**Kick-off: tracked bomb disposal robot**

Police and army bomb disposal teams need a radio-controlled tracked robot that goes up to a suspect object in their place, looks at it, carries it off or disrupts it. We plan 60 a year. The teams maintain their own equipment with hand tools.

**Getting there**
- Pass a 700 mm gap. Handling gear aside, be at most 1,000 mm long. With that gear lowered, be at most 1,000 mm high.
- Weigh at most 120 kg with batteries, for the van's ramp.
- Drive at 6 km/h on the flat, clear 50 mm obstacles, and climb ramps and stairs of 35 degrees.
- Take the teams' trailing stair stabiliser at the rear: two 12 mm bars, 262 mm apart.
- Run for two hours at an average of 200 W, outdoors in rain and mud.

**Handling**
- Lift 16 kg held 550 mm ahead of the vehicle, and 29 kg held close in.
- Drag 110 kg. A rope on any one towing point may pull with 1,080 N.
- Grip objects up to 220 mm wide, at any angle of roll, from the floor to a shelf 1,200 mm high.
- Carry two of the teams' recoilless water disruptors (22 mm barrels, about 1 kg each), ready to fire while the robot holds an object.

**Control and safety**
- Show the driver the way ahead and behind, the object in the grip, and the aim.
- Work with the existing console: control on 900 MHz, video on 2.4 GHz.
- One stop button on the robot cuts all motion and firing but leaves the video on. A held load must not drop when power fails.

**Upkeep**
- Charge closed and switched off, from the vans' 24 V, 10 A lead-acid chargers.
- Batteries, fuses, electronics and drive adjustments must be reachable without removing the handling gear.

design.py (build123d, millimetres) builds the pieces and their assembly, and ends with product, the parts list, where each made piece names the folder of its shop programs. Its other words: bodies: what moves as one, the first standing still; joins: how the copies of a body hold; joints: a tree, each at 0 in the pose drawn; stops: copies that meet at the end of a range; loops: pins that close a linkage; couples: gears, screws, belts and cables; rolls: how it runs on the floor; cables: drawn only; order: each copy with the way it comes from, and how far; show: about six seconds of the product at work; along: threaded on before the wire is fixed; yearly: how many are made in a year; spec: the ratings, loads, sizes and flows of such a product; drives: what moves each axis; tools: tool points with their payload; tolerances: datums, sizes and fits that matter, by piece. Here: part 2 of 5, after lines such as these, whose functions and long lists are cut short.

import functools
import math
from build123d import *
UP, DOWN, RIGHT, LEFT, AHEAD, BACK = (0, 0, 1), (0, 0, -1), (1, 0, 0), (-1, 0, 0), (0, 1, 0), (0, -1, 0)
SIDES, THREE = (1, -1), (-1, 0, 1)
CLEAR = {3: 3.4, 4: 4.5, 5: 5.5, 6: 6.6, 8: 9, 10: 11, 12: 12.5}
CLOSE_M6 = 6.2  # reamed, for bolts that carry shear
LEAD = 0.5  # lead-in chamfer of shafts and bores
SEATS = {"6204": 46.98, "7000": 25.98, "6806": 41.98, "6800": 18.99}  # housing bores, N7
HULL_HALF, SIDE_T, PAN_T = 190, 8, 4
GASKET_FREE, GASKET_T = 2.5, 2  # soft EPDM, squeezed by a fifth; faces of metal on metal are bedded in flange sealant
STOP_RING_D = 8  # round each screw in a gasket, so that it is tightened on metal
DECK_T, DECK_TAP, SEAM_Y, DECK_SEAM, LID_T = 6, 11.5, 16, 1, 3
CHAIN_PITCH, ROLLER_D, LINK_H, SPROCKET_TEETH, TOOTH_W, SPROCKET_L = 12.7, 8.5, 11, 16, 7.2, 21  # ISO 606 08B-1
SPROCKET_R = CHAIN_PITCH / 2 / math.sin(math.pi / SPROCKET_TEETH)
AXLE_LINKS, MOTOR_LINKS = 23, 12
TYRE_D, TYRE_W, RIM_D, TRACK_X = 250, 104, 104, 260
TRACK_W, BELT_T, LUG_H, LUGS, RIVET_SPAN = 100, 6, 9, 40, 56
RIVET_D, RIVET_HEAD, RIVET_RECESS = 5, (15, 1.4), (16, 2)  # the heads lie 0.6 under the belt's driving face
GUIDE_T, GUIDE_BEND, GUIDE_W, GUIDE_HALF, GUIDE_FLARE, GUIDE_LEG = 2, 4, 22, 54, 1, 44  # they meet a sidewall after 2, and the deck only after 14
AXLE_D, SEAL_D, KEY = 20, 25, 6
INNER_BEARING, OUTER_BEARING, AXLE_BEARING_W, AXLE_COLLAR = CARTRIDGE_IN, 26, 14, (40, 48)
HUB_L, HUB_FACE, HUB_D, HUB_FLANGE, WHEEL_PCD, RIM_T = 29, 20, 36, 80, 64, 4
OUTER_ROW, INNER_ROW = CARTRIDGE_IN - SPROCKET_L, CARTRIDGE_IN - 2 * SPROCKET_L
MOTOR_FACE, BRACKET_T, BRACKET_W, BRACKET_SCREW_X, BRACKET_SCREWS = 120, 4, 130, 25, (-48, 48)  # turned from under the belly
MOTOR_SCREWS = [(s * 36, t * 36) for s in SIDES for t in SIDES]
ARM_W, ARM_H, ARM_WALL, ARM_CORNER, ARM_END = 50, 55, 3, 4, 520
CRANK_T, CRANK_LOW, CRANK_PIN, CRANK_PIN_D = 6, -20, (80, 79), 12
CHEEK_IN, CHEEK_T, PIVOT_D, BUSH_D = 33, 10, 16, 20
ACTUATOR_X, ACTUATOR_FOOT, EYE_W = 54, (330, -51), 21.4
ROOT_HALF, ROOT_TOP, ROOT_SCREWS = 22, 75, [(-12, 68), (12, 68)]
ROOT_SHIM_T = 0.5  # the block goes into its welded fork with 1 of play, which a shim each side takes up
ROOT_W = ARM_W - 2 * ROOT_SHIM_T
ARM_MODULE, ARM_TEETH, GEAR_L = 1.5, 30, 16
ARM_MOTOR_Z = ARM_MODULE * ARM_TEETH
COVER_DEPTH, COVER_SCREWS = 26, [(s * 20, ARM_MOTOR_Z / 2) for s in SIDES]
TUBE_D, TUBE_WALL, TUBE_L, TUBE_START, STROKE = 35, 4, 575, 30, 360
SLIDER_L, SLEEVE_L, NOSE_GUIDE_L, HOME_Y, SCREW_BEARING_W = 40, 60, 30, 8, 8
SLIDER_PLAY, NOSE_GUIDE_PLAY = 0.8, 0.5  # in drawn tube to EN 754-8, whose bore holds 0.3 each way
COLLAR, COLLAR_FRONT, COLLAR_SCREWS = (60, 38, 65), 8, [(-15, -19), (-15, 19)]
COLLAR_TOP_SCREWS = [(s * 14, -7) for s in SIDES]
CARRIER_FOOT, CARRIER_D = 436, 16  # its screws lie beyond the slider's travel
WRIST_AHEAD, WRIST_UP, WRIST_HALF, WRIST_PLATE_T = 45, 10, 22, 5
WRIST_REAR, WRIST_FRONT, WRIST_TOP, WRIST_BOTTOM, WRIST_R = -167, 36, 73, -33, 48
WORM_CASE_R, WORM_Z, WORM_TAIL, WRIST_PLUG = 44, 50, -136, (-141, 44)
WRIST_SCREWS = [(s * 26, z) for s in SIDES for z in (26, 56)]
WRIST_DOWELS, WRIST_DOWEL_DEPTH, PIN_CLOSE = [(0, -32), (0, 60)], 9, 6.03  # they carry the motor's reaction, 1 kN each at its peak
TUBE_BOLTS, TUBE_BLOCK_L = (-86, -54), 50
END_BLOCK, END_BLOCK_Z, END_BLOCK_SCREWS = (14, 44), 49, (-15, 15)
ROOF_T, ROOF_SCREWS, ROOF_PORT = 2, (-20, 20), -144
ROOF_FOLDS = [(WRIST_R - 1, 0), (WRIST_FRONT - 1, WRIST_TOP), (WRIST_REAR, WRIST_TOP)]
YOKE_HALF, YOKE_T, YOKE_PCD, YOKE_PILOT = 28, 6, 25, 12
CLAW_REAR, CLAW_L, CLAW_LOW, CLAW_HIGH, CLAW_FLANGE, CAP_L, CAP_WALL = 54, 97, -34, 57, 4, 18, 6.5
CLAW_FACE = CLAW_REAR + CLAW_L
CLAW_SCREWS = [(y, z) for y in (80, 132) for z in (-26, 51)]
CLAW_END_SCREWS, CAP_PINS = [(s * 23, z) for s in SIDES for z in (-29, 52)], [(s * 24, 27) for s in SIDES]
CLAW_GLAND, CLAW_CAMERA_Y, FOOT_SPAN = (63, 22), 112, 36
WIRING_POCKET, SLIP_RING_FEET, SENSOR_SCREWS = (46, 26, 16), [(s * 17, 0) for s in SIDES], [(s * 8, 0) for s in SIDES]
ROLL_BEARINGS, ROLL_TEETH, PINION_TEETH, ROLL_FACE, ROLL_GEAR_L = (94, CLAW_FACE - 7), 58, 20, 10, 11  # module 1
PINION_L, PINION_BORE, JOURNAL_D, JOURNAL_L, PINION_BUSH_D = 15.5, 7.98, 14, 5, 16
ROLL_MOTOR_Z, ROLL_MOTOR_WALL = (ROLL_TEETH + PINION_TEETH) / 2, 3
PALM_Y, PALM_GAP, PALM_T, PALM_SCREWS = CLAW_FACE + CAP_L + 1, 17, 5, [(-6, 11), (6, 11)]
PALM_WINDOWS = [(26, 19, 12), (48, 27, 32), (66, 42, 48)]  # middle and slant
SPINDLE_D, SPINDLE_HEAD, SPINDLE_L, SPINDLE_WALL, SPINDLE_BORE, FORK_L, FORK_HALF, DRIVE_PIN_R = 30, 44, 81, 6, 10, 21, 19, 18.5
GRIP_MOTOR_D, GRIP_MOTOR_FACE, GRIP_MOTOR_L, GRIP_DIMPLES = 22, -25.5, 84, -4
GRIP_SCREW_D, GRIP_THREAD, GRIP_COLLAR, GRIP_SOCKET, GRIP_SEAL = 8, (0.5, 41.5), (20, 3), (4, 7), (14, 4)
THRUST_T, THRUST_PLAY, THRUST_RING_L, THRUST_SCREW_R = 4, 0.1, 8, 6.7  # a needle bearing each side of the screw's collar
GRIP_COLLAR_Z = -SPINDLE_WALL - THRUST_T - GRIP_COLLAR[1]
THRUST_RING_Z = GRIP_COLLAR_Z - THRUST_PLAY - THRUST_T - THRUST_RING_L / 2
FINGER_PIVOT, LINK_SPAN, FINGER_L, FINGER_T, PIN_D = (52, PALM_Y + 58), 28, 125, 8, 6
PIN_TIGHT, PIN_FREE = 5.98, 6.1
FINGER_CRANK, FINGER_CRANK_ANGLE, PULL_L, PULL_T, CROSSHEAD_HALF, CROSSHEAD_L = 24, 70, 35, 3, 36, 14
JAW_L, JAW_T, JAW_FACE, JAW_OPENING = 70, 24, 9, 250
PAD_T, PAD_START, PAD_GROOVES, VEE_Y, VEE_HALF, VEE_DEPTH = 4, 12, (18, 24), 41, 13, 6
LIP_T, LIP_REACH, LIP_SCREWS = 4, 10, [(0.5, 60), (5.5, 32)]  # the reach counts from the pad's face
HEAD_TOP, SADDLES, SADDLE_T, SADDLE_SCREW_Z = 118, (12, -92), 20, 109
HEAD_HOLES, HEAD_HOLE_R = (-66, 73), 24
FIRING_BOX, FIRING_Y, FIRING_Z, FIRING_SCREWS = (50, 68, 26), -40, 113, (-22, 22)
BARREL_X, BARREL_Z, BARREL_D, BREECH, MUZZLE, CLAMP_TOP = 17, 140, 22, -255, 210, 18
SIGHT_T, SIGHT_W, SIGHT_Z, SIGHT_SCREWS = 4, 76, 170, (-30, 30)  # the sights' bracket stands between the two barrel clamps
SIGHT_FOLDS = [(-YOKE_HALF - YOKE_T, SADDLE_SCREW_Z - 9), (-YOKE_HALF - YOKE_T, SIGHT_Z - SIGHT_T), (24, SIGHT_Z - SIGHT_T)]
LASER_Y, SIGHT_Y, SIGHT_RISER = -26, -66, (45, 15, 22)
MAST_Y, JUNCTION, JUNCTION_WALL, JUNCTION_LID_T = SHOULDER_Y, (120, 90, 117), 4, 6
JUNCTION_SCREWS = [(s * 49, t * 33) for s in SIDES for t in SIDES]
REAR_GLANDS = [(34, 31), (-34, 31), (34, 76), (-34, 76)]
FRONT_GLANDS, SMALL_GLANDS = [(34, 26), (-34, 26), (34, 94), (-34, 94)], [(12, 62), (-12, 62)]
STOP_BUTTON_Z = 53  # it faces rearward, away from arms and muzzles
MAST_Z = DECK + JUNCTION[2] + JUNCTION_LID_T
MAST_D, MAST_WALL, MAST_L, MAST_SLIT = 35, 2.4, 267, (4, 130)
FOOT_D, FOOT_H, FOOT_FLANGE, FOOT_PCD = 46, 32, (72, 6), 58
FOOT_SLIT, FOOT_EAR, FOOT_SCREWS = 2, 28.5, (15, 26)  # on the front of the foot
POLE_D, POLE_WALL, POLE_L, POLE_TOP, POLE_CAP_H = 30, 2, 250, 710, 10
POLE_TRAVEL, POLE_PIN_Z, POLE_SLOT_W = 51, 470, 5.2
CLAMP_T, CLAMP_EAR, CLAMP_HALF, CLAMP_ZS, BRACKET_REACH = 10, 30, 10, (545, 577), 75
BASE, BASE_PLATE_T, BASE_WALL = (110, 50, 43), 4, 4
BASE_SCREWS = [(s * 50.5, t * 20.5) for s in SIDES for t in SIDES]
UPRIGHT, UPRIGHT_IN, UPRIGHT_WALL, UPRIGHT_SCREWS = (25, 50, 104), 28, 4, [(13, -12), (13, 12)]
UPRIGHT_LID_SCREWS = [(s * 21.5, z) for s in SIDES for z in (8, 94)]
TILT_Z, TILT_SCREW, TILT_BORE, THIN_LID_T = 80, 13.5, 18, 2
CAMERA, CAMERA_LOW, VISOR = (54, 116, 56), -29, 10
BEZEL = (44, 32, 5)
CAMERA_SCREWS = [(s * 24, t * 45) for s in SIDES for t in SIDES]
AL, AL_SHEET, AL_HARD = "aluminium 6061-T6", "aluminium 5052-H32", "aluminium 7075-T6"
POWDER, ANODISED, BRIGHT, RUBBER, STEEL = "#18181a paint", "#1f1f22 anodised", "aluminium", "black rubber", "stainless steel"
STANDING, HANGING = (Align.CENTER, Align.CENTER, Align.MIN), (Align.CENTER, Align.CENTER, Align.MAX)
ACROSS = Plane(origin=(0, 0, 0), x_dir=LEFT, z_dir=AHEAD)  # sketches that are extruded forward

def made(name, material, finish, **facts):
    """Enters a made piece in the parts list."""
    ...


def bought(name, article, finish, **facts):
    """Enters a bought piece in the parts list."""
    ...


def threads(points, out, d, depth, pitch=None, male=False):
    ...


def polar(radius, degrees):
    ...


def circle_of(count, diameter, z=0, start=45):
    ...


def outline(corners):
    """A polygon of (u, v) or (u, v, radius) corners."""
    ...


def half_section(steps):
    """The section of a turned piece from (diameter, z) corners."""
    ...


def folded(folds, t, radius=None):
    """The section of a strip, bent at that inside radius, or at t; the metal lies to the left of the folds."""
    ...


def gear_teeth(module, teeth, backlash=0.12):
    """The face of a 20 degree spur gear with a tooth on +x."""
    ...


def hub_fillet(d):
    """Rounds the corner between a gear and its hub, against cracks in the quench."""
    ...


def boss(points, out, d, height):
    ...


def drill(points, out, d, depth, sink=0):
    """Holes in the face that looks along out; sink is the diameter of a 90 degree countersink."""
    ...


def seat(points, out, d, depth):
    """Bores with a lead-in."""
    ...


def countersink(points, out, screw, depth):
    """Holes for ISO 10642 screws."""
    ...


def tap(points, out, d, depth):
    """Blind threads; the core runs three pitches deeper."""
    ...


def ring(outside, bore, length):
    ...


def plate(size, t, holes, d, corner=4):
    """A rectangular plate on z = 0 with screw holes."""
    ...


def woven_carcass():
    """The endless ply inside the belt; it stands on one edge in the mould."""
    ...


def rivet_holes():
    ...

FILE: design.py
@made("Crank plate", AL, POWDER)
def make_crank_plate():
    pin_y, pin_z = CRANK_PIN
    with BuildPart() as crank:
        with BuildSketch(Plane.YZ):
            outline([(-ROOT_HALF, CRANK_LOW, 4), (150, CRANK_LOW, 6), (150, 18, 6), (pin_y + 10, pin_z + 20, 16), (-ROOT_HALF, ROOT_TOP + 2, 4)])
        extrude(amount=CRANK_T / 2, both=True)
        drill([(CRANK_T / 2, 0, 0)], RIGHT, PIVOT_D, CRANK_T)
        drill([(CRANK_T / 2, pin_y, pin_z)], RIGHT, CRANK_PIN_D, CRANK_T)
        drill([(CRANK_T / 2, y, z) for y, z in ROOT_SCREWS], RIGHT, CLEAR[5], CRANK_T)
    return crank.part


@made("Crank pin", "alloy steel 42CrMo4", "zinc steel")
def make_crank_pin():
    """Carries the rods of both actuators in the crank plates; a second one carries their feet in the cheeks."""
    half = ACTUATOR_X + EYE_W / 2 + 0.3
    with BuildPart() as pin:
        Cylinder(CRANK_PIN_D / 2 - 0.025, 2 * half)
        chamfer(pin.edges().filter_by(GeomType.CIRCLE), LEAD)
        for s in SIDES:
            tap([(0, 0, s * half)], (0, 0, s), 6, 12)
    return pin.part


@made("Rod spacer", "acetal (POM)", "black plastic")
def make_rod_spacer():
    return ring(22, CRANK_PIN_D + 0.2, ACTUATOR_X - EYE_W / 2 - 0.3 - ARM_W / 2 - CRANK_T)


@made("Root block", AL, ANODISED)
def make_root_block():
    with BuildPart() as block:
        with BuildSketch(ACROSS), Locations((0, (ROOT_TOP - ARM_H / 2) / 2)):
            RectangleRounded(ROOT_W, ROOT_TOP + ARM_H / 2, 2)
        extrude(amount=ROOT_HALF, both=True)
        chamfer(block.faces().sort_by(Axis.Y)[-1].edges(), 2 * LEAD)
        drill([(0, ROOT_HALF, 0)], AHEAD, 21, 2 * ROOT_HALF)
        for s, play in zip(SIDES, (0, 0.15)):
            seat([(0, s * ROOT_HALF, 0)], (0, s, 0), SEATS["7000"], SCREW_BEARING_W + play)
            drill([(s * ROOT_W / 2, 0, 0)], (s, 0, 0), 12, ROOT_W / 2)
            tap([(s * ROOT_W / 2, y, z) for y, z in ROOT_SCREWS], (s, 0, 0), 5, 12)
        seat([(0, ROOT_HALF, ARM_MOTOR_Z)], AHEAD, 32.2, 2 * ROOT_HALF - 5)
        drill([(0, -ROOT_HALF, ARM_MOTOR_Z)], BACK, 15, 5)
        drill([(u, -ROOT_HALF, ARM_MOTOR_Z + v) for u, v, _ in circle_of(4, 26)], BACK, CLEAR[3], 5)
        tap([(x, -ROOT_HALF, z) for x, z in COVER_SCREWS], BACK, 4, 11)
    return block.part


@made("Root shim", "stainless steel 304", STEEL)
def make_root_shim():
    """Cut from 0.3 to 0.8 sheet, picked to suit the welded fork and slid in from above; the middle size is drawn."""
    with BuildPart() as shim:
        with BuildSketch(Plane.YZ), Locations((0, (ROOT_TOP + CRANK_LOW) / 2)):
            RectangleRounded(2 * ROOT_HALF, ROOT_TOP - CRANK_LOW, 4)
        extrude(amount=ROOT_SHIM_T / 2, both=True)
        drill([(ROOT_SHIM_T / 2, 0, 0)], RIGHT, CLEAR[12], ROOT_SHIM_T)
        drill([(ROOT_SHIM_T / 2, y, z) for y, z in ROOT_SCREWS], RIGHT, CLEAR[5], ROOT_SHIM_T)
    return shim.part


@made("Screw spacer", "steel C45", "blackened steel")
def make_screw_spacer():
    return ring(12.5, 10.2, 2 * (ROOT_HALF - SCREW_BEARING_W))


@made("Gear cover", AL, ANODISED)
def make_gear_cover():
    with BuildPart() as cover:
        with BuildSketch(ACROSS), Locations((0, ARM_MOTOR_Z / 2)):
            RectangleRounded(58, ARM_MOTOR_Z + 58, 14)
        extrude(amount=-COVER_DEPTH)
        with BuildSketch(ACROSS), Locations((0, 0), (0, ARM_MOTOR_Z)):
            Circle(25.5)
        extrude(amount=3 - COVER_DEPTH, mode=Mode.SUBTRACT)
        drill([(x, 0, z) for x, z in COVER_SCREWS], AHEAD, CLEAR[4], COVER_DEPTH)
    return cover.part


@made("Telescope gear", "alloy steel 42CrMo4", "blackened steel")
def make_telescope_gear():
    with BuildPart() as gear:
        extrude(Pos(0, 0, GEAR_L / 2) * gear_teeth(ARM_MODULE, ARM_TEETH), GEAR_L / 2)
        boss([(0, 0, 0)], UP, 14, 1)
        boss([(0, 0, 1)], UP, 18, GEAR_L / 2 - 1)
        hub_fillet(18)
        seat([(0, 0, 0)], DOWN, 8, GEAR_L)
        drill([(9, 0, 4.5)], RIGHT, 4, 9)
    return gear.part


@made("Sliding tube", AL, "#3a3c42 anodised")
def make_sliding_tube():
    with BuildPart() as tube:
        boss([(0, 0, 0)], AHEAD, TUBE_D, TUBE_L)
        drill([(0, 0, 0)], BACK, TUBE_D - 2 * TUBE_WALL, TUBE_L)
        drill([(0, SLIDER_L / 2, TUBE_D / 2)], UP, PIN_TIGHT, TUBE_D)
        drill([(TUBE_D / 2, TUBE_L + WRIST_AHEAD + y, 0) for y in TUBE_BOLTS], RIGHT, CLOSE_M6, TUBE_D)
    return tube.part


def guide_block(length, play, bore):
    """An acetal block that fills the outer arm."""
    with BuildPart() as block:
        with BuildSketch(ACROSS):
            RectangleRounded(ARM_W - 2 * ARM_WALL - play, ARM_H - 2 * ARM_WALL - play, 2)
        extrude(amount=length)
        seat([(0, length, 0)], AHEAD, bore, length)
    return block.part


@made("Slider", "acetal (POM)", "white plastic")
def make_slider():
    with BuildPart() as slider:
        add(guide_block(SLIDER_L, SLIDER_PLAY, TUBE_D + 0.1))
        drill([(0, SLIDER_L / 2, ARM_H / 2)], UP, PIN_FREE, ARM_H)
        drill([(0, HOME_Y, -ARM_H / 2)], DOWN, 5.8, ARM_WALL + 4)  # magnet of the home switch
    return slider.part


@made("Stop sleeve", AL, BRIGHT)
def make_stop_sleeve():
    return ring(40, TUBE_D + 0.2, SLEEVE_L)


@made("Nose guide", "acetal (POM)", "white plastic")
def make_nose_guide():
    with BuildPart() as guide:
        add(guide_block(NOSE_GUIDE_L, NOSE_GUIDE_PLAY, TUBE_D + 0.3))
        for s in SIDES:
            drill([(s * ARM_W / 2, NOSE_GUIDE_L + y, z) for y, z in COLLAR_SCREWS], (s, 0, 0), 4.2, 12)
        drill([(x, NOSE_GUIDE_L + y, ARM_H / 2) for x, y in COLLAR_TOP_SCREWS], UP, 4.2, 12)
    return guide.part


@made("Nose collar", AL, ANODISED)
def make_nose_collar():
    width, length, height = COLLAR
    with BuildPart() as collar:
        with BuildSketch(ACROSS.offset(COLLAR_FRONT)):
            RectangleRounded(width, height, 7)
        extrude(amount=-length)
        with BuildSketch(ACROSS):
            RectangleRounded(ARM_W + 0.4, ARM_H + 0.4, ARM_CORNER + 0.3)
        extrude(amount=-length, mode=Mode.SUBTRACT)
        drill([(0, COLLAR_FRONT, 0)], AHEAD, TUBE_D + 2, COLLAR_FRONT)
        seat([(0, COLLAR_FRONT, 0)], AHEAD, 45, 5)  # wiper 35 x 45 x 5
        drill([(width / 2, y, z) for y, z in COLLAR_SCREWS], RIGHT, 4, width)  # their screws pin the guide to the arm
        drill([(x, y, height / 2) for x, y in COLLAR_TOP_SCREWS], UP, 4, height / 2)
    return collar.part


# Wrists


@made("Tube block", AL, ANODISED)
def make_tube_block():
    with BuildPart() as block:
        with BuildSketch(ACROSS):
            RectangleRounded(2 * WRIST_HALF, 46, 3)
        extrude(amount=-TUBE_BLOCK_L)
        seat([(0, -TUBE_BLOCK_L, 0)], BACK, TUBE_D + 0.1, TUBE_BLOCK_L)
        drill([(WRIST_HALF, WRIST_AHEAD + y, 0) for y in TUBE_BOLTS], RIGHT, CLOSE_M6, 2 * WRIST_HALF)
    return block.part


def end_block_screws(x):
    return [(x, WRIST_REAR + END_BLOCK[0] / 2, END_BLOCK_Z + z) for z in END_BLOCK_SCREWS]


@made("Right wrist plate", AL, ANODISED)
def make_right_wrist_plate():
    face, step = WRIST_PLATE_T / 2, END_BLOCK_Z - END_BLOCK[1] / 2 - 2
    with BuildPart() as side:
        with BuildSketch(Plane.YZ):
            outline([(WRIST_REAR, step, 3), (-108, step, 10), (-97, WRIST_BOTTOM, 6), (0, WRIST_BOTTOM), polar(WRIST_R, 5),
                     (WRIST_FRONT, WRIST_TOP, 5), (WRIST_REAR, WRIST_TOP, 3)])
            Circle(WRIST_R)
            fillet(vertices().sort_by_distance((WRIST_BOTTOM, WRIST_BOTTOM, 0))[0], 12)
        extrude(amount=face, both=True)
        drill([(face, 0, 0)], RIGHT, 36, WRIST_PLATE_T)
        drill([(face, *WRIST_PLUG)], RIGHT, 8, WRIST_PLATE_T)  # inspection hole at the motor's plug
        drill([(face, y, -WRIST_UP) for y in TUBE_BOLTS], RIGHT, CLOSE_M6, WRIST_PLATE_T)
        drill(end_block_screws(face), RIGHT, CLEAR[4], WRIST_PLATE_T)
        countersink([(face, y, z) for y, z in WRIST_SCREWS], RIGHT, 4, WRIST_PLATE_T)
        drill([(face, y, z) for y, z in WRIST_DOWELS], RIGHT, PIN_CLOSE, WRIST_PLATE_T)
    return side.part


@made("Left wrist plate", AL, ANODISED)
def make_left_wrist_plate():
    with BuildPart() as side:
        mirror(make_right_wrist_plate(), Plane.YZ)
    return side.part


@made("Wrist end block", AL, ANODISED)
def make_wrist_end_block():
    with BuildPart() as block:
        Box(2 * WRIST_HALF, *END_BLOCK)
        drill([(0, -END_BLOCK[0] / 2, 0)], BACK, 20, END_BLOCK[0])  # M20 x 1.5 conduit fitting
        for s in SIDES:
            tap([(s * WRIST_HALF, 0, z) for z in END_BLOCK_SCREWS], (s, 0, 0), 4, 9)
    return block.part


@made("Wrist roof", AL_SHEET, ANODISED)
def make_wrist_roof():
    with BuildPart() as roof:
        with BuildSketch(Plane.YZ):
            folded(ROOF_FOLDS, ROOF_T)
        extrude(amount=WRIST_HALF - 0.2, both=True)
        drill([(0, y, WRIST_TOP) for y in ROOF_SCREWS], UP, CLEAR[4], ROOF_T)
        drill([(0, ROOF_PORT, WRIST_TOP)], UP, 12, ROOF_T)
    return roof.part


# Claw


def claw_section(width):
    with Locations((0, (CLAW_LOW + CLAW_HIGH) / 2)):
        RectangleRounded(width, CLAW_HIGH - CLAW_LOW, 3)


def yoke_hub_holes():
    drill([(YOKE_T / 2, 0, 0)], RIGHT, YOKE_PILOT + 0.3, YOKE_T)
    drill([(YOKE_T / 2, u, v) for u, v, _ in circle_of(4, YOKE_PCD)], RIGHT, CLEAR[5], YOKE_T)
    drill([(YOKE_T / 2, s * YOKE_PCD / 2, 0) for s in SIDES], RIGHT, PIN_FREE, YOKE_T)  # two dowels carry the torque


@made("Claw yoke", AL, ANODISED)
def make_claw_yoke():
    end = CLAW_FACE - CLAW_FLANGE - 0.5
    with BuildPart() as yoke:
        with BuildSketch(Plane.YZ):
            outline([(-30, CLAW_LOW, 29), (end, CLAW_LOW, 2), (end, CLAW_HIGH, 2), (45, CLAW_HIGH, 30), (-30, 22, 26)])
        extrude(amount=YOKE_T / 2, both=True)
        yoke_hub_holes()
        drill([(YOKE_T / 2, y, z) for y, z in CLAW_SCREWS], RIGHT, CLEAR[5], YOKE_T)
        drill([(YOKE_T / 2, *CLAW_GLAND)], RIGHT, 12, YOKE_T)
        drill([(YOKE_T / 2, CLAW_CAMERA_Y, s * FOOT_SPAN / 2) for s in SIDES], RIGHT, 3, YOKE_T)
    return yoke.part


@made("Claw body", AL, ANODISED)
def make_claw_body():
    with BuildPart() as body:
        with BuildSketch(ACROSS.offset(CLAW_REAR)):
            claw_section(2 * YOKE_HALF)
        extrude(amount=CLAW_L)
        with BuildSketch(ACROSS.offset(CLAW_FACE)):  # the flange shuts the cap's gear pocket all round
            claw_section(2 * (YOKE_HALF + YOKE_T))
        extrude(amount=-CLAW_FLANGE)
        with BuildSketch(ACROSS.offset(CLAW_REAR)), Locations((0, CLAW_GLAND[1])):  # joins both glands to roll motor and slip ring
            RectangleRounded(*WIRING_POCKET[:2], 9.5)
        extrude(amount=WIRING_POCKET[2], mode=Mode.SUBTRACT)
        drill([(0, CLAW_REAR, 0)], BACK, 39, CLAW_L)
        seat([(0, CLAW_REAR, 0)], BACK, SEATS["6806"], ROLL_BEARINGS[0] + 7.2 - CLAW_REAR)
        seat([(0, CLAW_FACE, 0)], AHEAD, SEATS["6806"], CLAW_FACE - ROLL_BEARINGS[1])
        seat([(0, CLAW_REAR, ROLL_MOTOR_Z)], BACK, 32.2, CLAW_L - ROLL_MOTOR_WALL)
        drill([(0, CLAW_FACE, ROLL_MOTOR_Z)], AHEAD, 12, ROLL_MOTOR_WALL)
        countersink([(u, CLAW_FACE, ROLL_MOTOR_Z + v) for u, v, _ in circle_of(4, 26)], AHEAD, 3, ROLL_MOTOR_WALL)
        drill([(x, CLAW_FACE, z) for x, z in CAP_PINS], AHEAD, 2.97, 8)
        tap([(x, CLAW_REAR, z) for x, z in CLAW_END_SCREWS], BACK, 3, 7)
        tap([(x, CLAW_FACE, z) for x, z in CLAW_END_SCREWS], AHEAD, 3, 8)
        tap([(s * FOOT_SPAN / 2, CLAW_CAMERA_Y, CLAW_LOW) for s in SIDES], DOWN, 3, 7)
        for s in SIDES:
            tap([(s * YOKE_HALF, y, z) for y, z in CLAW_SCREWS], (s, 0, 0), 5, 11.5)
        drill([(YOKE_HALF, *CLAW_GLAND)], RIGHT, CLEAR[12], 2 * YOKE_HALF)
    return body.part


@made("Claw lid", AL_SHEET, ANODISED)
def make_claw_lid():
    with BuildPart() as lid:
        with BuildSketch(ACROSS):
            claw_section(2 * YOKE_HALF - 0.6)
        extrude(amount=-LID_T)
        drill([(x, 0, z) for x, z in CLAW_END_SCREWS + SLIP_RING_FEET + SENSOR_SCREWS], AHEAD, CLEAR[3], LID_T)
    return lid.part


@made("Claw cap", AL, ANODISED)
def make_claw_cap():
    with BuildPart() as cap:
        with BuildSketch(ACROSS):
            claw_section(2 * (YOKE_HALF + YOKE_T))
        extrude(amount=CAP_L)
        with BuildSketch(ACROSS):
            Circle(ROLL_TEETH / 2 + 2)
            with Locations((0, ROLL_MOTOR_Z)):
                Circle(PINION_TEETH / 2 + 3)
        extrude(amount=CAP_L - CAP_WALL, mode=Mode.SUBTRACT)
        seat([(0, CAP_L - CAP_WALL, 0)], BACK, SPINDLE_HEAD + 0.4, CAP_WALL)
        seat([(0, CAP_L - CAP_WALL, ROLL_MOTOR_Z)], BACK, PINION_BUSH_D, JOURNAL_L)
        drill([(x, 0, z) for x, z in CAP_PINS], BACK, 3.07, 7)
        drill([(x, 0, z) for x, z in CLAW_END_SCREWS], BACK, CLEAR[3], CAP_L)
    return cap.part


def turned_spindle():
    clip, bore, (seal_d, seal_l) = ROLL_BEARINGS[0] - PALM_Y, GRIP_MOTOR_D + 0.1, GRIP_SEAL
    with BuildPart() as spindle:
        with BuildSketch(Plane.XZ):
            half_section([(seal_d, FORK_L), (seal_d, -seal_l), (SPINDLE_BORE, -seal_l), (SPINDLE_BORE, -SPINDLE_WALL), (bore, -SPINDLE_WALL), (bore, -SPINDLE_L),
                          (SPINDLE_D - 2, -SPINDLE_L), (SPINDLE_D, 1 - SPINDLE_L),
                          (SPINDLE_D, clip - 1.6), (28.6, clip - 1.6), (28.6, clip), (SPINDLE_D, clip),  # DIN 471 circlip
                          (SPINDLE_D, -8), (SPINDLE_HEAD, -8),
                          (SPINDLE_HEAD, -5.5), (42, -5.5), (42, -3.5), (SPINDLE_HEAD, -3.5),  # O-ring 42 x 1.5
                          (SPINDLE_HEAD, FORK_L - 1), (SPINDLE_HEAD - 2, FORK_L)])
        revolve(axis=Axis.Z)
    return spindle.part


@made("Roll spindle", AL_HARD, ANODISED)
def make_roll_spindle():
    with BuildPart() as spindle:
        add(turned_spindle())
        Box(SPINDLE_HEAD + 2, PALM_GAP + 2 * PALM_T, FORK_L, align=STANDING, mode=Mode.SUBTRACT)
        with Locations(*[(0, s * (FORK_HALF + 5)) for s in SIDES]):
            Box(SPINDLE_HEAD, 10, FORK_L, align=STANDING, mode=Mode.SUBTRACT)
        drill([(x, FORK_HALF, z) for x, z in PALM_SCREWS], AHEAD, CLEAR[5], 2 * FORK_HALF)
        drill([(0, SPINDLE_D / 2, GRIP_MOTOR_FACE + GRIP_DIMPLES)], AHEAD, 4, SPINDLE_D)
        for way in (RIGHT, AHEAD):
            drill([Vector(way) * SPINDLE_D / 2 + (0, 0, THRUST_RING_Z)], way, 4, SPINDLE_D)
        drill([(s * DRIVE_PIN_R, 0, 0) for s in SIDES], UP, 2.98, 8)
    return spindle.part


def turned_grip_screw():
    (collar_d, collar_t), (flats, depth) = GRIP_COLLAR, GRIP_SOCKET
    d, tail, tip = GRIP_SCREW_D, GRIP_MOTOR_FACE + 1, GRIP_THREAD[1]
    with BuildPart() as screw:
        with BuildSketch(Plane.XZ):
            half_section([(0, tail + depth + 2), (flats, tail + depth + 2), (flats, tail), (d - 2 * LEAD, tail), (d, tail + LEAD),
                          (d, GRIP_COLLAR_Z), (collar_d, GRIP_COLLAR_Z), (collar_d, GRIP_COLLAR_Z + collar_t), (d, GRIP_COLLAR_Z + collar_t),
                          (d, tip - 1), (d - 2, tip), (0, tip)])
        revolve(axis=Axis.Z)
    return screw.part


@made("Grip screw", "stainless steel 303", STEEL, threads=threads([(0, 0, GRIP_THREAD[1])], UP, GRIP_SCREW_D, GRIP_THREAD[1] - GRIP_THREAD[0], male=True))
def make_grip_screw():
    """Its socket slides on the motor's shaft, so the gearhead takes torque and no thrust."""
    with BuildPart() as screw:
        add(turned_grip_screw())
        hexagon(GRIP_SOCKET[0], GRIP_MOTOR_FACE + 1, GRIP_SOCKET[1], Mode.SUBTRACT)
    return screw.part


@made("Thrust ring", "stainless steel 303", STEEL)
def make_thrust_ring():
    """Takes the thrust of the opening jaws into the spindle; 4 kN shear its four screws with 114 MPa."""
    with BuildPart() as retainer:
        Cylinder(GRIP_MOTOR_D / 2, THRUST_RING_L)
        chamfer(retainer.edges().filter_by(GeomType.CIRCLE), 0.3)
        Hole(CLEAR[GRIP_SCREW_D] / 2)
        for way in (RIGHT, AHEAD, LEFT, BACK):
            drill([Vector(way) * GRIP_MOTOR_D / 2], way, 4.1, GRIP_MOTOR_D / 2 - THRUST_SCREW_R)
    return retainer.part


@made("Roll gear", "alloy steel 42CrMo4", "blackened steel")
def make_roll_gear():
    with BuildPart() as gear:
        extrude(Pos(0, 0, ROLL_GEAR_L - ROLL_FACE) * gear_teeth(1, ROLL_TEETH), ROLL_FACE)
        boss([(0, 0, 0)], UP, 33.6, ROLL_GEAR_L - ROLL_FACE)
        hub_fillet(33.6)
        seat([(0, 0, ROLL_GEAR_L)], UP, SPINDLE_D + 0.04, ROLL_GEAR_L)
        drill([(s * DRIVE_PIN_R, 0, ROLL_GEAR_L) for s in SIDES], UP, 3.1, 7)
    return gear.part


@made("Roll pinion", "alloy steel 42CrMo4", "blackened steel")
def make_roll_pinion():
    """Its journal runs in a bush in the claw cap, which takes the tooth force off the gearhead."""
    with BuildPart() as pinion:
        extrude(gear_teeth(1, PINION_TEETH), PINION_L - JOURNAL_L)
        boss([(0, 0, 0)], UP, JOURNAL_D - 0.05, PINION_L)
        chamfer(pinion.edges().sort_by(Axis.Z)[-1], 0.3)
        seat([(0, 0, 0)], DOWN, PINION_BORE, PINION_L)
        Box(5.4, 3, PINION_L, align=(Align.MIN, Align.CENTER, Align.MIN), mode=Mode.SUBTRACT)  # DIN 6885 key 3 x 3
    return pinion.part


@made("Palm plate", AL_HARD, ANODISED)
def make_palm_plate():
    inner, row = FINGER_PIVOT[0], FINGER_PIVOT[1] - PALM_Y
    outer = inner + LINK_SPAN
    with BuildPart() as palm:
        with BuildSketch():
            with BuildLine():
                Line((-20, 0), (20, 0))
                ThreePointArc((9 - inner, row + 9), (0, 41), (inner - 9, row + 9))
                for s in SIDES:
                    ThreePointArc((s * 20, 0), (s * 62, 18), (s * (outer + 10), row - 3))
                    Polyline((s * (outer + 10), row - 3), (s * (outer + 7), row + 9), (s * (inner - 9), row + 9))
            make_face()
            for s in SIDES:
                for x, y, slant in PALM_WINDOWS:
                    with Locations((s * x, y)):
                        SlotOverall(17, 10, rotation=s * slant, mode=Mode.SUBTRACT)
        extrude(amount=PALM_T)
        drill([(s * x, row, PALM_T) for s in SIDES for x in (inner, outer)], UP, PIN_TIGHT, PALM_T)
        drill([(x, y, PALM_T) for x, y in PALM_SCREWS], UP, 5, PALM_T)
    return palm.part


@made("Finger", AL_HARD, ANODISED)
def make_finger():
    crank = polar(FINGER_CRANK, -90 - FINGER_CRANK_ANGLE)
    with BuildPart() as finger:
        with BuildSketch() as shape:
            SlotCenterPoint((0, FINGER_L / 2), (0, 0), 16)
            SlotCenterPoint(Vector(crank) / 2, (0, 0), 14)
            fillet(shape.vertices().sort_by_distance((-8, 4, 0))[0], 10)
            with Locations((0, 58), (0, 92)):
                SlotOverall(24, 6, rotation=90, mode=Mode.SUBTRACT)
        extrude(amount=FINGER_T / 2, both=True)
        drill([(0, y, FINGER_T / 2) for y in (0, FINGER_L)], UP, PIN_FREE, FINGER_T)
        drill([(*crank, FINGER_T / 2)], UP, PIN_TIGHT, FINGER_T)
    return finger.part


@made("Finger spacer", "acetal (POM)", "black plastic")
def make_finger_spacer():
    return ring(14, PIN_FREE, (PALM_GAP - FINGER_T) / 2 - 0.2)


@made("Outer link", AL_HARD, ANODISED)
def make_outer_link():
    with BuildPart() as link:
        with BuildSketch():
            SlotCenterPoint((0, FINGER_L / 2), (0, 0), 14)
            with Locations(*[(0, FINGER_L * k / 4) for k in (1, 2, 3)]):
                SlotOverall(22, 6, rotation=90, mode=Mode.SUBTRACT)
        extrude(amount=FINGER_T / 2, both=True)
        drill([(0, y, FINGER_T / 2) for y in (0, FINGER_L)], UP, PIN_FREE, FINGER_T)
    return link.part


@made("Pull link", "phosphor bronze", "bronze")
def make_pull_link():
    """Its eyes are the bearings on the stainless pins of crosshead and finger."""
    with BuildPart() as link:
        with BuildSketch():
            SlotCenterPoint((0, PULL_L / 2), (0, 0), 13)
        extrude(amount=PULL_T / 2, both=True)
        drill([(0, y, PULL_T / 2) for y in (0, PULL_L)], UP, PIN_FREE, PULL_T)
    return link.part


@made("Crosshead", "phosphor bronze", "bronze")
def make_crosshead():
    with BuildPart() as nut:
        with BuildSketch():
            SlotCenterToCenter(2 * CROSSHEAD_HALF, CROSSHEAD_L)
        extrude(amount=FINGER_T / 2, both=True)
        Box(2 * CROSSHEAD_HALF - 20, CROSSHEAD_L, PALM_GAP - 0.4)
        drill([(s * CROSSHEAD_HALF, 0, FINGER_T / 2) for s in SIDES], UP, PIN_TIGHT, FINGER_T)
        drill([(0, CROSSHEAD_L / 2, 0)], AHEAD, 8, CROSSHEAD_L)
    return nut.part


def jaw_face(x):
    """A gripping face from its tip inward, with a vee across it for pipes and handles."""
    return [(x, JAW_L), (x, VEE_Y + VEE_HALF), (x + VEE_DEPTH, VEE_Y, 7), (x, VEE_Y - VEE_HALF)]


@made("Jaw", AL_HARD, ANODISED)
def make_jaw():
    with BuildPart() as jaw:
        with BuildSketch():
            outline([(-JAW_FACE, -9, 4), (LINK_SPAN + 9, -9, 4), (LINK_SPAN + 9, 14, 8), (3, JAW_L, 3), *jaw_face(-JAW_FACE)])
        extrude(amount=JAW_T / 2, both=True)
        Box(4 * LINK_SPAN, 22, FINGER_T + 0.4, mode=Mode.SUBTRACT)
        drill([(x, 0, JAW_T / 2) for x in (0, LINK_SPAN)], UP, PIN_TIGHT, JAW_T)
        tap([(x, y, JAW_T / 2) for x, y in LIP_SCREWS], UP, 4, 10)
    return jaw.part


@made("Jaw lip", AL_HARD, ANODISED)
def make_jaw_lip():
    """Carries a smooth load from below, beyond the other jaw's tip; it comes off for objects that reach past the jaws."""
    tip = -JAW_FACE - PAD_T - LIP_REACH
    with BuildPart() as lip:
        with BuildSketch():
            outline([(-JAW_FACE, JAW_L + 1, 2), (0, 24, 4), (12, 24, 4), (5, JAW_L + 6, 3), (tip, JAW_L + 6), (tip, JAW_L + 3)])
        extrude(amount=LIP_T / 2, both=True)
        drill([(x, y, LIP_T / 2) for x, y in LIP_SCREWS], UP, CLEAR[4], LIP_T)
    return lip.part


@made("Jaw pad", "rubber EPDM", RUBBER)
def make_jaw_pad():
    with BuildPart() as pad:
        with BuildSketch():
            outline([*jaw_face(-PAD_T), (-PAD_T, PAD_START), (0, PAD_START), *jaw_face(0)[::-1]])
            with Locations(*[(-PAD_T, VEE_Y + s * y) for s in SIDES for y in PAD_GROOVES]):
                Circle(1.2, mode=Mode.SUBTRACT)
        extrude(amount=JAW_T / 2, both=True)
    return pad.part


# Disruptor head


@made("Head plate", AL, ANODISED)
def make_head_plate():
    with BuildPart() as side:
        with BuildSketch(Plane.YZ):
            outline([(34, -34, 32), (34, HEAD_TOP, 10), (-112, HEAD_TOP, 8), (-112, 34, 24), (-42, 16, 12), (-24, -34, 24)])
            with Locations((-6, 76)):
                SlotOverall(44, 22, rotation=-35, mode=Mode.SUBTRACT)
            with Locations(HEAD_HOLES), PolarLocations(HEAD_HOLE_R, 6):
                Circle(4, mode=Mode.SUBTRACT)
        extrude(amount=YOKE_T / 2, both=True)
        yoke_hub_holes()
        drill([(YOKE_T / 2, y, SADDLE_SCREW_Z) for y in SADDLES], RIGHT, CLEAR[6], YOKE_T)
        drill([(YOKE_T / 2, FIRING_Y + y, FIRING_Z - 4) for y in FIRING_SCREWS], RIGHT, CLEAR[4], YOKE_T)
        drill([(YOKE_T / 2, FIRING_Y + y, SADDLE_SCREW_Z) for y in SIGHT_SCREWS], RIGHT, 5, YOKE_T)
    return side.part


def firing_port(x):
    """A point in the hole of the left head plate that the firing box's cable passes."""
    y, z = polar(HEAD_HOLE_R, 60)
    return x, HEAD_HOLES[0] + y, HEAD_HOLES[1] + z


def barrel_seats():
    drill([(s * BARREL_X, SADDLE_T / 2, 0) for s in SIDES], AHEAD, BARREL_D, SADDLE_T)

@made("Barrel saddle", AL, ANODISED)
def make_barrel_saddle():
    wide, ledge, low = YOKE_HALF + YOKE_T, HEAD_TOP - BARREL_Z, -40
    with BuildPart() as saddle:
        with BuildSketch(ACROSS):
            outline([(-wide, -0.5), (-wide, ledge), (-YOKE_HALF, ledge), (-YOKE_HALF, low),
                     (YOKE_HALF, low), (YOKE_HALF, ledge), (wide, ledge), (wide, -0.5)])
        extrude(amount=SADDLE_T / 2, both=True)
        barrel_seats()
        tap([(0, 0, -0.5)], UP, 6, 12)
        for s in SIDES:
            tap([(s * YOKE_HALF, 0, SADDLE_SCREW_Z - BARREL_Z)], (s, 0, 0), 6, 12)
    return saddle.part


@made("Barrel clamp", AL, ANODISED)
def make_barrel_clamp():
    wide = YOKE_HALF + YOKE_T
    with BuildPart() as clamp:
        with BuildSketch(ACROSS):
            outline([(-wide, 0.5), (wide, 0.5), (wide, CLAMP_TOP, 8), (-wide, CLAMP_TOP, 8)])
        extrude(amount=SADDLE_T / 2, both=True)
        barrel_seats()
        drill([(0, 0, CLAMP_TOP)], UP, CLEAR[6], CLAMP_TOP)
        drill([(0, 0, CLAMP_TOP)], UP, 11, 7)
    return clamp.part


@made("Sight bracket", AL_SHEET, ANODISED)
def make_sight_bracket():
    """Stays on the head with laser and camera; with the clamps off, the barrels lift 11 and leave to the left."""
    with BuildPart() as bracket:
        with BuildSketch(Plane.YZ):
            folded(SIGHT_FOLDS, SIGHT_T)
        extrude(amount=SIGHT_W / 2, both=True)
        fillet(bracket.edges().filter_by(Axis.Z).group_by(Axis.Y)[-1] + bracket.edges().filter_by(Axis.Y).group_by(Axis.Z)[0], 4)
        drill([(x, SIGHT_FOLDS[0][0], SADDLE_SCREW_Z) for x in SIGHT_SCREWS], AHEAD, CLEAR[5], SIGHT_T)
        drill([(y - FIRING_Y, s * FOOT_SPAN / 2, SIGHT_Z) for y in (LASER_Y, SIGHT_Y) for s in SIDES], UP, 3, SIGHT_T)
    return bracket.part


@made("Sight riser", AL, ANODISED)
def make_sight_riser():
    """Lifts the aiming camera, which looks over the laser at muzzles and dot."""
    with BuildPart() as riser:
        Box(*SIGHT_RISER, align=STANDING)
        drill([(s * FOOT_SPAN / 2, 0, 0) for s in SIDES], DOWN, CLEAR[3], SIGHT_RISER[2])
    return riser.part


# Mast and camera head


@made("Junction box", AL, POWDER)
def make_junction_box():
    width, depth, height = JUNCTION
    with BuildPart() as box:
        with BuildSketch():
            RectangleRounded(width, depth, 8)
            RectangleRounded(width - 2 * JUNCTION_WALL, depth - 2 * JUNCTION_WALL, 8 - JUNCTION_WALL, mode=Mode.SUBTRACT)
        extrude(amount=height)
        drill([(x, -depth / 2, z) for x, z in REAR_GLANDS + [(0, STOP_BUTTON_Z)]], BACK, 16, JUNCTION_WALL)
        drill([(x, depth / 2, z) for x, z in FRONT_GLANDS], AHEAD, 16, JUNCTION_WALL)
        drill([(x, depth / 2, z) for x, z in SMALL_GLANDS], AHEAD, 12, JUNCTION_WALL)
    return box.part


@made("Junction lid", AL, POWDER)
def make_junction_lid():
    with BuildPart() as lid:
        add(plate(JUNCTION, JUNCTION_LID_T, JUNCTION_SCREWS, CLEAR[6], 8))
        Hole(8)  # M16 x 1.5 gland
        drill(circle_of(4, FOOT_PCD, JUNCTION_LID_T), UP, 5, JUNCTION_LID_T)
    return lid.part


@made("Mast foot", AL, ANODISED)
def make_mast_foot():
    """Two screws draw its slit shut on the mast, before those of the flange get their torque; the slit also drains the mast."""
    flange_d, flange_t = FOOT_FLANGE
    with BuildPart() as foot:
        with BuildSketch() as shape:
            Circle(FOOT_D / 2)
            RectangleRounded(2 * CLAMP_HALF, FOOT_EAR + 6, 2, align=(Align.CENTER, Align.MIN))
            fillet([v for v in shape.vertices() if abs(abs(v.X) - CLAMP_HALF) < 0.01 and v.Y < FOOT_EAR], 6)
        extrude(amount=FOOT_H)
        boss([(0, 0, 0)], UP, flange_d, flange_t)
        seat([(0, 0, FOOT_H)], UP, MAST_D, FOOT_H)
        drill(circle_of(4, FOOT_PCD, flange_t), UP, CLEAR[5], flange_t)
        Box(FOOT_SLIT, FOOT_FLANGE[0], FOOT_H, align=(Align.CENTER, Align.MIN, Align.MIN), mode=Mode.SUBTRACT)
        drill([(CLAMP_HALF, FOOT_EAR, z) for z in FOOT_SCREWS], RIGHT, CLEAR[5], CLAMP_HALF)
        drill([(-CLAMP_HALF, FOOT_EAR, z) for z in FOOT_SCREWS], LEFT, 5, CLAMP_HALF)
    return foot.part


@made("Mast tube", AL, ANODISED)
def make_mast_tube():
    with BuildPart() as tube:
        add(ring(MAST_D, MAST_D - 2 * MAST_WALL, MAST_L))
        with BuildSketch(Plane.XZ), Locations((0, MAST_L)):
            SlotOverall(2 * MAST_SLIT[1], MAST_SLIT[0], rotation=90)
        extrude(amount=MAST_D, mode=Mode.SUBTRACT)
        with BuildSketch(ACROSS), Locations((0, POLE_PIN_Z - MAST_Z - POLE_TRAVEL / 2)):  # keeps the pole's heading, and stops it at both ends
            SlotCenterToCenter(POLE_TRAVEL, POLE_SLOT_W, rotation=90)
        extrude(amount=MAST_D, mode=Mode.SUBTRACT)
    return tube.part


@made("Mast pole", AL, ANODISED)
def make_mast_pole():
    with BuildPart() as pole:
        add(ring(POLE_D, POLE_D - 2 * POLE_WALL, POLE_L))
        drill([(0, -POLE_D / 2, POLE_PIN_Z - POLE_TOP + POLE_L)], BACK, 5, POLE_D / 2)
    return pole.part


@made("Pole cap", AL, ANODISED)
def make_pole_cap():
    plug = POLE_D - 2 * POLE_WALL - 0.1
    with BuildPart() as cap:
        with BuildSketch(Plane.XZ):
            half_section([(0, -16), (plug - 1, -16), (plug, -15.5), (plug, 0), (34, 0), (34, POLE_CAP_H), (0, POLE_CAP_H)])
        revolve(axis=Axis.Z)
        seat([(0, 0, POLE_CAP_H)], UP, 16, POLE_CAP_H)
        seat([(0, 0, -16)], DOWN, 16, 16)
        drill([(17, 0, POLE_CAP_H / 2)], RIGHT, 6, 17)
    return cap.part


def mast_collar(reach):
    """A slit collar on the mast, with an arm of that reach."""
    with BuildPart() as collar:
        with BuildSketch() as shape:
            Circle(MAST_D / 2 + 5)
            with Locations((0, -CLAMP_EAR + 8)):
                RectangleRounded(2 * CLAMP_HALF, 30, 2)
            if reach:
                Rectangle(2 * CLAMP_HALF, reach, align=(Align.CENTER, Align.MIN))
                with Locations((0, reach)):
                    Circle(17)
            fillet([v for v in shape.vertices() if abs(abs(v.X) - CLAMP_HALF) < 0.01 and v.Y > -CLAMP_EAR], 6)
            Circle(MAST_D / 2, mode=Mode.SUBTRACT)
            Rectangle(MAST_SLIT[0], 2 * CLAMP_EAR, align=(Align.CENTER, Align.MAX), mode=Mode.SUBTRACT)
        extrude(amount=CLAMP_T)
        drill([(CLAMP_HALF, -CLAMP_EAR, CLAMP_T / 2)], RIGHT, CLEAR[5], CLAMP_HALF)
        drill([(-CLAMP_HALF, -CLAMP_EAR, CLAMP_T / 2)], LEFT, 5, CLAMP_HALF)
        if reach:
            drill([(0, reach, CLAMP_T)], UP, CLEAR[12], CLAMP_T)
    return collar.part


@made("Mast clamp", AL, ANODISED)
def make_mast_clamp():
    return mast_collar(0)


@made("Mast bracket", AL, ANODISED)
def make_mast_bracket():
    return mast_collar(BRACKET_REACH)


@made("Pan plate", AL_SHEET, ANODISED)
def make_pan_plate():
    with BuildPart() as bottom:
        add(plate(BASE, BASE_PLATE_T, BASE_SCREWS + [p[:2] for p in circle_of(4, 32)], CLEAR[3], 3))
        Hole(10.2)
    return bottom.part


@made("Pan housing", AL, ANODISED)
def make_pan_housing():
    width, depth, height = BASE
    with BuildPart() as housing:
        with BuildSketch():
            RectangleRounded(width, depth, 3)
        extrude(amount=height)
        with BuildSketch():
            RectangleRounded(width - 10, depth - 2 * BASE_WALL, 12)
        extrude(amount=height - BASE_WALL, mode=Mode.SUBTRACT)
        tap([(x, y, 0) for x, y in BASE_SCREWS], DOWN, 3, 7)
        drill([(s * (UPRIGHT_IN + x), y, height) for s in SIDES for x, y in UPRIGHT_SCREWS], UP, CLEAR[4], BASE_WALL)
        drill([(s * (UPRIGHT_IN + UPRIGHT_SCREWS[0][0]), 0, height) for s in SIDES], UP, 8, BASE_WALL)
    return housing.part


def upright_outline():
    outline([(-UPRIGHT[1] / 2, 0), (UPRIGHT[1] / 2, 0), (UPRIGHT[1] / 2, UPRIGHT[2], 6), (-UPRIGHT[1] / 2, UPRIGHT[2], 6)])


@made("Tilt upright", AL, ANODISED)
def make_tilt_upright():
    width = UPRIGHT[0]
    with BuildPart() as upright:
        with BuildSketch(Plane.YZ):
            upright_outline()
        extrude(amount=width)
        with BuildSketch(Plane.YZ.offset(UPRIGHT_WALL)), Locations((0, 9)):
            RectangleRounded(36, 91, 5.5, align=(Align.CENTER, Align.MIN))
        extrude(amount=width, mode=Mode.SUBTRACT)
        drill([(0, 0, TILT_Z)], LEFT, TILT_BORE, UPRIGHT_WALL)
        countersink([(0, s * TILT_SCREW, TILT_Z) for s in SIDES], LEFT, 3, UPRIGHT_WALL)
        tap([(width, y, z) for y, z in UPRIGHT_LID_SCREWS], RIGHT, 3, 7)
        drill([(x, y, 0) for x, y in UPRIGHT_SCREWS], DOWN, 4, 12)
        drill([(UPRIGHT_SCREWS[0][0], 0, 0)], DOWN, 12, 12)
    return upright.part


@made("Upright lid", AL_SHEET, ANODISED)
def make_upright_lid():
    with BuildPart() as lid:
        with BuildSketch(Plane.YZ):
            upright_outline()
        extrude(amount=THIN_LID_T)
        drill([(0, y, z) for y, z in UPRIGHT_LID_SCREWS], LEFT, CLEAR[3], THIN_LID_T)
        drill([(0, 0, TILT_Z)], LEFT, 16, THIN_LID_T)
    return lid.part


@made("Tilt trunnion", AL, ANODISED)
def make_tilt_trunnion():
    with BuildPart() as trunnion:
        with BuildSketch(Plane.XZ):
            half_section([(6.5, -6), (35, -6), (35, 0), (TILT_BORE - 0.05, 0), (TILT_BORE - 0.05, UPRIGHT_WALL - LEAD), (TILT_BORE - 1, UPRIGHT_WALL),
                          (12.5, UPRIGHT_WALL), (12.5, UPRIGHT_WALL + 1.5), (10, UPRIGHT_WALL + 1.5), (10, 10.5), (9, 11), (6.5, 11)])
        revolve(axis=Axis.Z)
        drill([(0, s * TILT_SCREW, 0) for s in SIDES], UP, 3, 6)
    return trunnion.part


@made("Camera housing", AL, ANODISED)
def make_camera_housing():
    width, length, height = CAMERA
    with BuildPart() as housing:
        with BuildSketch(Plane.XY.offset(CAMERA_LOW)):
            RectangleRounded(width, length, 3)
        extrude(amount=height)
        with BuildSketch(Plane.XY.offset(CAMERA_LOW + 4)):
            RectangleRounded(width - 12, length - 10, 8.5)
        extrude(amount=height, mode=Mode.SUBTRACT)
        drill([(0, length / 2, 0)], AHEAD, 25, 8)
        drill([(0, length / 2, 0)], AHEAD, 36.2, 2.5)  # window
        seat([(width / 2, 0, 0)], RIGHT, SEATS["6800"], 6)
        drill([(-width / 2, s * 5, 0) for s in SIDES], LEFT, CLEAR[3], 6)
        drill([(0, s * 25, CAMERA_LOW) for s in SIDES], DOWN, CLEAR[3], 4)
        tap([(x, y, CAMERA_LOW + height) for x, y in CAMERA_SCREWS], UP, 3, 7)
    return housing.part


@made("Lens bezel", AL, ANODISED)
def make_lens_bezel():
    return ring(*BEZEL)


@made("Camera visor", AL_SHEET, ANODISED)
def make_camera_visor():
    return plate((CAMERA[0], CAMERA[1] + VISOR), THIN_LID_T, [(x, y - VISOR / 2) for x, y in CAMERA_SCREWS], CLEAR[3], 3)


# Bought units, drawn to their outside sizes

WHEEL = "wheel 4.10/3.50-4, pneumatic tyre on a steel rim"
TRACK_MOTOR = "right-angle gear motor 24 V 500 W, 20:1, 150 rpm and 30 N m at the output, with spring-applied brake, encoder and suppression"
ACTUATOR = "linear actuator 24 V 60 W, 2000 N, 10 mm/s, stroke 165, 276 between eyes when closed, self-locking, with potentiometer and end switches"
ARM_MOTOR = "planetary gear motor 32 mm, 24 V 90 W, 23:1, with quadrature encoder and suppression"
LEAD_SCREW = "lead screw Tr16x4 with machined end and cross-drilled bronze nut"
WRIST_MOTOR = ("worm gear motor 24 V 150 W, 70:1 planetary stage and 40:1 worm on 50 centres, 120 N m, self-locking, sealed through hub, "
               "with potentiometer and suppression")
ROLL_MOTOR = "planetary gear motor 32 mm, 24 V 20 W, 250:1, 8 N m, with spring-applied brake of 0.1 N m and suppression"
GRIP_MOTOR = "planetary gear motor 22 mm, 24 V 40 W, 79:1, 3 N m, with hexagon shaft, quadrature encoder and suppression"
SLIP_RING = "through-bore slip ring 22 x 42, 6 ways, 5 A"
PAN_MOTOR = "hollow-shaft servo gear motor 24 V 5 W, 500:1, with output bearing, slip clutch and absolute encoder"
TILT_MOTOR = "worm gear motor 24 V 4 W, 500:1, with slip clutch and potentiometer"
BEARINGS = {"6204": (20, 28.6, 47, AXLE_BEARING_W), "7000": (10, 15, 26, SCREW_BEARING_W), "6806": (30, 34, 42, 7), "6800": (10, 12.9, 19, 5)}


@bought("Tyre", WHEEL, RUBBER, material="rubber", grams=760)
def make_tyre():
    half, crown = TYRE_W / 2, TYRE_D / 2
    with BuildPart() as tyre:
        with BuildSketch(Plane.XZ):
            outline([(RIM_D / 2, -33), (66, -33), (76, -half, 16), (crown, 3 - half, 9), (crown, half - 3, 9), (76, half, 16), (66, 33), (RIM_D / 2, 33)])
            with Locations(*[(78, s * (half - 2.5)) for s in SIDES]):  # sidewall ribs
                Circle(1.8)
        revolve(axis=Axis.Z)
        with Locations((0, 0, half), (0, 0, -half)), PolarLocations(crown, 36):
            Box(36, 5, 18, mode=Mode.SUBTRACT)
    return tyre.part


@bought("Rim", WHEEL, POWDER, material="steel", grams=450)
def make_rim():
    side = [(HUB_D, RIM_T / 2), (RIM_D - 14, RIM_T / 2), (RIM_D - 4, 10), (RIM_D - 4, 35, 5), (128, 35), (128, 33), (RIM_D, 33)]
    with BuildPart() as rim:
        with BuildSketch(Plane.XZ):
            half_section(side + [(d, -z, *r) for d, z, *r in side[::-1]])
        revolve(axis=Axis.Z)
        drill(circle_of(4, WHEEL_PCD, RIM_T / 2), UP, CLEAR[8], RIM_T)
        boss([(RIM_D / 2 - 12, 0, 0)], UP, 8, 26)  # valve stem
    return rim.part


@bought("Track carcass", "endless woven aramid belt ply 97 x 1.2, 400 N/mm, dipped for rubber", "black fabric", material="fabric", grams=240)
def make_track_carcass():
    with BuildPart() as ply:
        add(woven_carcass())
        rivet_holes()
    return ply.part


@bought("Belt rivet", "flat-head belt rivet 5 x 12, head 15, stainless", STEEL, material="stainless steel 304", grams=3.8, set=True)
def make_belt_rivet():
    (head_d, head_t), floor = RIVET_HEAD, RIVET_RECESS[1] - BELT_T
    with BuildPart() as rivet:
        with BuildSketch(Plane.XZ):
            half_section([(0, floor - head_t), (head_d, floor - head_t), (head_d, floor), (RIVET_D, floor), (RIVET_D, GUIDE_T),
                          (1.75 * RIVET_D, GUIDE_T), (RIVET_D, GUIDE_T + 3, RIVET_D / 2), (0, GUIDE_T + 3)])
        revolve(axis=Axis.Z)
    return rivet.part


@bought("Sprocket", "sprocket 08B-1, 16 teeth, bore 20 with keyway", "steel", material="steel", grams=210)
def make_sprocket():
    with BuildSketch() as gap:
        Circle(ROLLER_D / 2 + 0.05)
        Polygon((-1.6, -3.9), (6, -7), (6, 7), (-1.6, 3.9), align=None)
    with BuildPart() as sprocket:
        with BuildSketch():
            Circle(SPROCKET_R + 2.2)
            with PolarLocations(SPROCKET_R, SPROCKET_TEETH):
                add(gap.sketch, mode=Mode.SUBTRACT)
        extrude(amount=TOOTH_W)
        boss([(0, 0, 0)], UP, 40, SPROCKET_L - 1)
        boss([(0, 0, 0)], UP, 27, SPROCKET_L)
        Hole(AXLE_D / 2)
        Box(AXLE_D / 2 + 2.8, KEY, SPROCKET_L, align=(Align.MIN, Align.CENTER, Align.MIN), mode=Mode.SUBTRACT)
    return sprocket.part


def roller_chain(span):
    """A closed chain round two sprockets that stand span pitches apart."""
    half = span * CHAIN_PITCH / 2
    pins = [Vector(SPROCKET_R, k * CHAIN_PITCH - half) for k in range(span)]
    pins += [Vector(0, half) + Vector(polar(SPROCKET_R, 360 * k / SPROCKET_TEETH)) for k in range(SPROCKET_TEETH // 2)]
    pins += [-p for p in pins]
    links = list(zip(pins, pins[1:] + pins[:1]))
    with BuildPart() as chain:
        for first, inside in enumerate((3.9, 5.6)):
            with BuildSketch(Plane.XY.offset(inside), Plane.XY.offset(-inside - 1.5)):
                for a, b in links[first::2]:
                    SlotCenterPoint((a + b) / 2, a, LINK_H)
            extrude(amount=1.5)
        with Locations(*pins):
            Cylinder(ROLLER_D / 2, 12)
    return chain.part


@bought("Axle chain", "roller chain 08B-1, 62 links", "blackened steel", material="steel", grams=540)
def make_axle_chain():
    return roller_chain(AXLE_LINKS)


@bought("Motor chain", "roller chain 08B-1, 40 links", "blackened steel", material="steel", grams=350)
def make_motor_chain():
    return roller_chain(MOTOR_LINKS)


@bought("Track motor", TRACK_MOTOR, "dark grey paint", grams=4700, threads=threads([(x, y, 0) for x, y in MOTOR_SCREWS], UP, 6, 14))
def make_track_motor():
    with BuildPart() as motor:
        with BuildSketch():
            RectangleRounded(96, 96, 12)
        extrude(amount=-84)
        for d, length in ((82, 180), (70, 215), (50, 230)):  # motor, brake, encoder
            boss([(40, 0, -42)], RIGHT, d, length - 40)
        boss([(0, 0, 0)], UP, 40, 3)
        drill([(0, 0, 3)], UP, SEAL_D + 0.1, 43)
        drill([(x, y, 0) for x, y in MOTOR_SCREWS], UP, 6, 14)
    return motor.part


MOTOR_SHOULDER = HULL_HALF + INNER_ROW - MOTOR_FACE
MOTOR_TIP = MOTOR_SHOULDER + SPROCKET_L - 0.5


@bought("Track motor shaft", TRACK_MOTOR, "steel", grams=250, threads=threads([(0, 0, MOTOR_TIP)], UP, 8, 16))
def make_track_motor_shaft():
    with BuildPart() as shaft:
        boss([(0, 0, -40)], UP, SEAL_D, 40 + MOTOR_SHOULDER)
        boss([(0, 0, 0)], UP, AXLE_D, MOTOR_TIP)
        with Locations((AXLE_D / 2 - 0.5, 0, MOTOR_TIP - 10)):
            Box(KEY, KEY, 16)
        drill([(0, 0, MOTOR_TIP)], UP, 8, 16)
    return shaft.part


@bought("Axle seal", "lip seal 25 x 47 x 7 NBR", RUBBER, material="rubber NBR", grams=13)
def make_axle_seal():
    return ring(47, SEAL_D, 6.5)


@bought("Tube wiper", "metal-cased wiper 35 x 45 x 5", RUBBER, material="rubber NBR", grams=9)
def make_tube_wiper():
    return ring(45, TUBE_D, 5)


def parallel_key(length):
    with BuildPart() as key:
        with BuildSketch(Plane.YZ):
            SlotOverall(length, KEY, rotation=90)
        extrude(amount=KEY)
    return key.part


@bought("Sprocket key", "parallel key DIN 6885 A 6 x 6 x 36", "steel", material="steel", grams=10)
def make_sprocket_key():
    return parallel_key(36)


@bought("Hub key", "parallel key DIN 6885 A 6 x 6 x 20", "steel", material="steel", grams=5)
def make_hub_key():
    return parallel_key(20)


@bought("Axle washer", "shaft end washer 8.4 x 28 x 3, stainless", STEEL, material="stainless steel 304", grams=13)
def make_axle_washer():
    return ring(28, 8.4, 3)


@bought("Pin washer", "washer ISO 7093 M6, stainless", STEEL, material="stainless steel 304", grams=3)
def make_pin_washer():
    return ring(18, 6.4, 1.6)


@bought("Screw seal", "bonded seal washer M6, stainless and NBR", STEEL, material="stainless steel 304", grams=0.5)
def make_screw_seal():
    return ring(11, 6, 1)


@bought("Belly seal", "bonded seal washer M8, stainless and NBR", STEEL, material="stainless steel 304", grams=0.8)
def make_belly_seal():
    return ring(14, 8, 1)


@bought("Stop ring", "spacer ring 4.3 x 8 x 2, stainless", STEEL, material="stainless steel 304", grams=0.6)
def make_stop_ring():
    return ring(STOP_RING_D, 4.3, GASKET_T)


@bought("Eye bolt", "eye bolt DIN 580 M10, stainless", STEEL, material="stainless steel 304", grams=110, threads=threads([(0, 0, 0)], UP, 10, 17, male=True))
def make_eye_bolt():
    with BuildPart() as eye:
        with Locations((0, 0, 23)):
            Torus(17.5, 5, rotation=(0, 90, 90))
        boss([(0, 0, 0)], UP, 25, 8)
        boss([(0, 0, 0)], DOWN, 10, 17)
    return eye.part


def fitting(thread, flats, height, bore, length=8):
    """A gland: a hexagon and a domed nut above z = 0, the thread below."""
    with BuildPart() as gland:
        boss([(0, 0, 0)], UP, flats + 1.7, height)
        fillet(gland.edges().sort_by(Axis.Z)[-1], 3)
        drill([(0, 0, 0)], DOWN, 2 * flats, 5.5)
        with BuildSketch():
            RegularPolygon(flats / 2, 6, major_radius=False)
        extrude(amount=3.5)
        boss([(0, 0, 5.5)], DOWN, thread, length + 5.5)
        if bore:
            Hole(bore / 2)
    return gland.part


@bought("Gland M16", "GLAND M16", "nickel")
def make_gland_m16():
    return fitting(16, 19, 25, 9)


@bought("Gland M12", "GLAND M12", "black plastic")
def make_gland_m12():
    return fitting(12, 15, 22, 6)


@bought("Carrier fitting", "conduit fitting M20 x 1.5", "black plastic", material="PA6", grams=14, threads=threads([(0, 0, 0)], UP, 20, 15, 1.5, True))
def make_carrier_fitting():
    return fitting(20, 24, 22, CARRIER_D, 15)


@bought("Vent plug", "membrane vent plug M12 x 1, stainless", STEEL, material="stainless steel 304", grams=18, threads=threads([(0, 0, 0)], UP, 12, 8, 1, True))
def make_vent_plug():
    return fitting(12, 22, 11, 0)


@bought("Carrier clamp", "conduit saddle clamp 16", "black plastic", material="PA6", grams=8)
def make_carrier_clamp():
    with BuildPart() as clamp:
        Box(42, 16, 3, align=STANDING)
        boss([(0, -8, 12)], AHEAD, CARRIER_D + 6, 16)
        drill([(0, 8, 12)], AHEAD, CARRIER_D, 16)
        drill([(s * 16, 0, 3) for s in SIDES], UP, CLEAR[3], 3)
    return clamp.part


def grommet(hole, bore, wall):
    with BuildPart() as eye:
        with BuildSketch(Plane.XZ):
            half_section([(bore, -1.5), (hole + 3, -1.5), (hole + 3, 0), (hole, 0), (hole, wall), (hole + 3, wall), (hole + 3, wall + 1.5), (bore, wall + 1.5)])
        revolve(axis=Axis.Z)
    return eye.part


@bought("Roof grommet", "grommet 12 x 7, EPDM", RUBBER, material="rubber EPDM", grams=1)
def make_roof_grommet():
    return grommet(12, 7, ROOF_T)
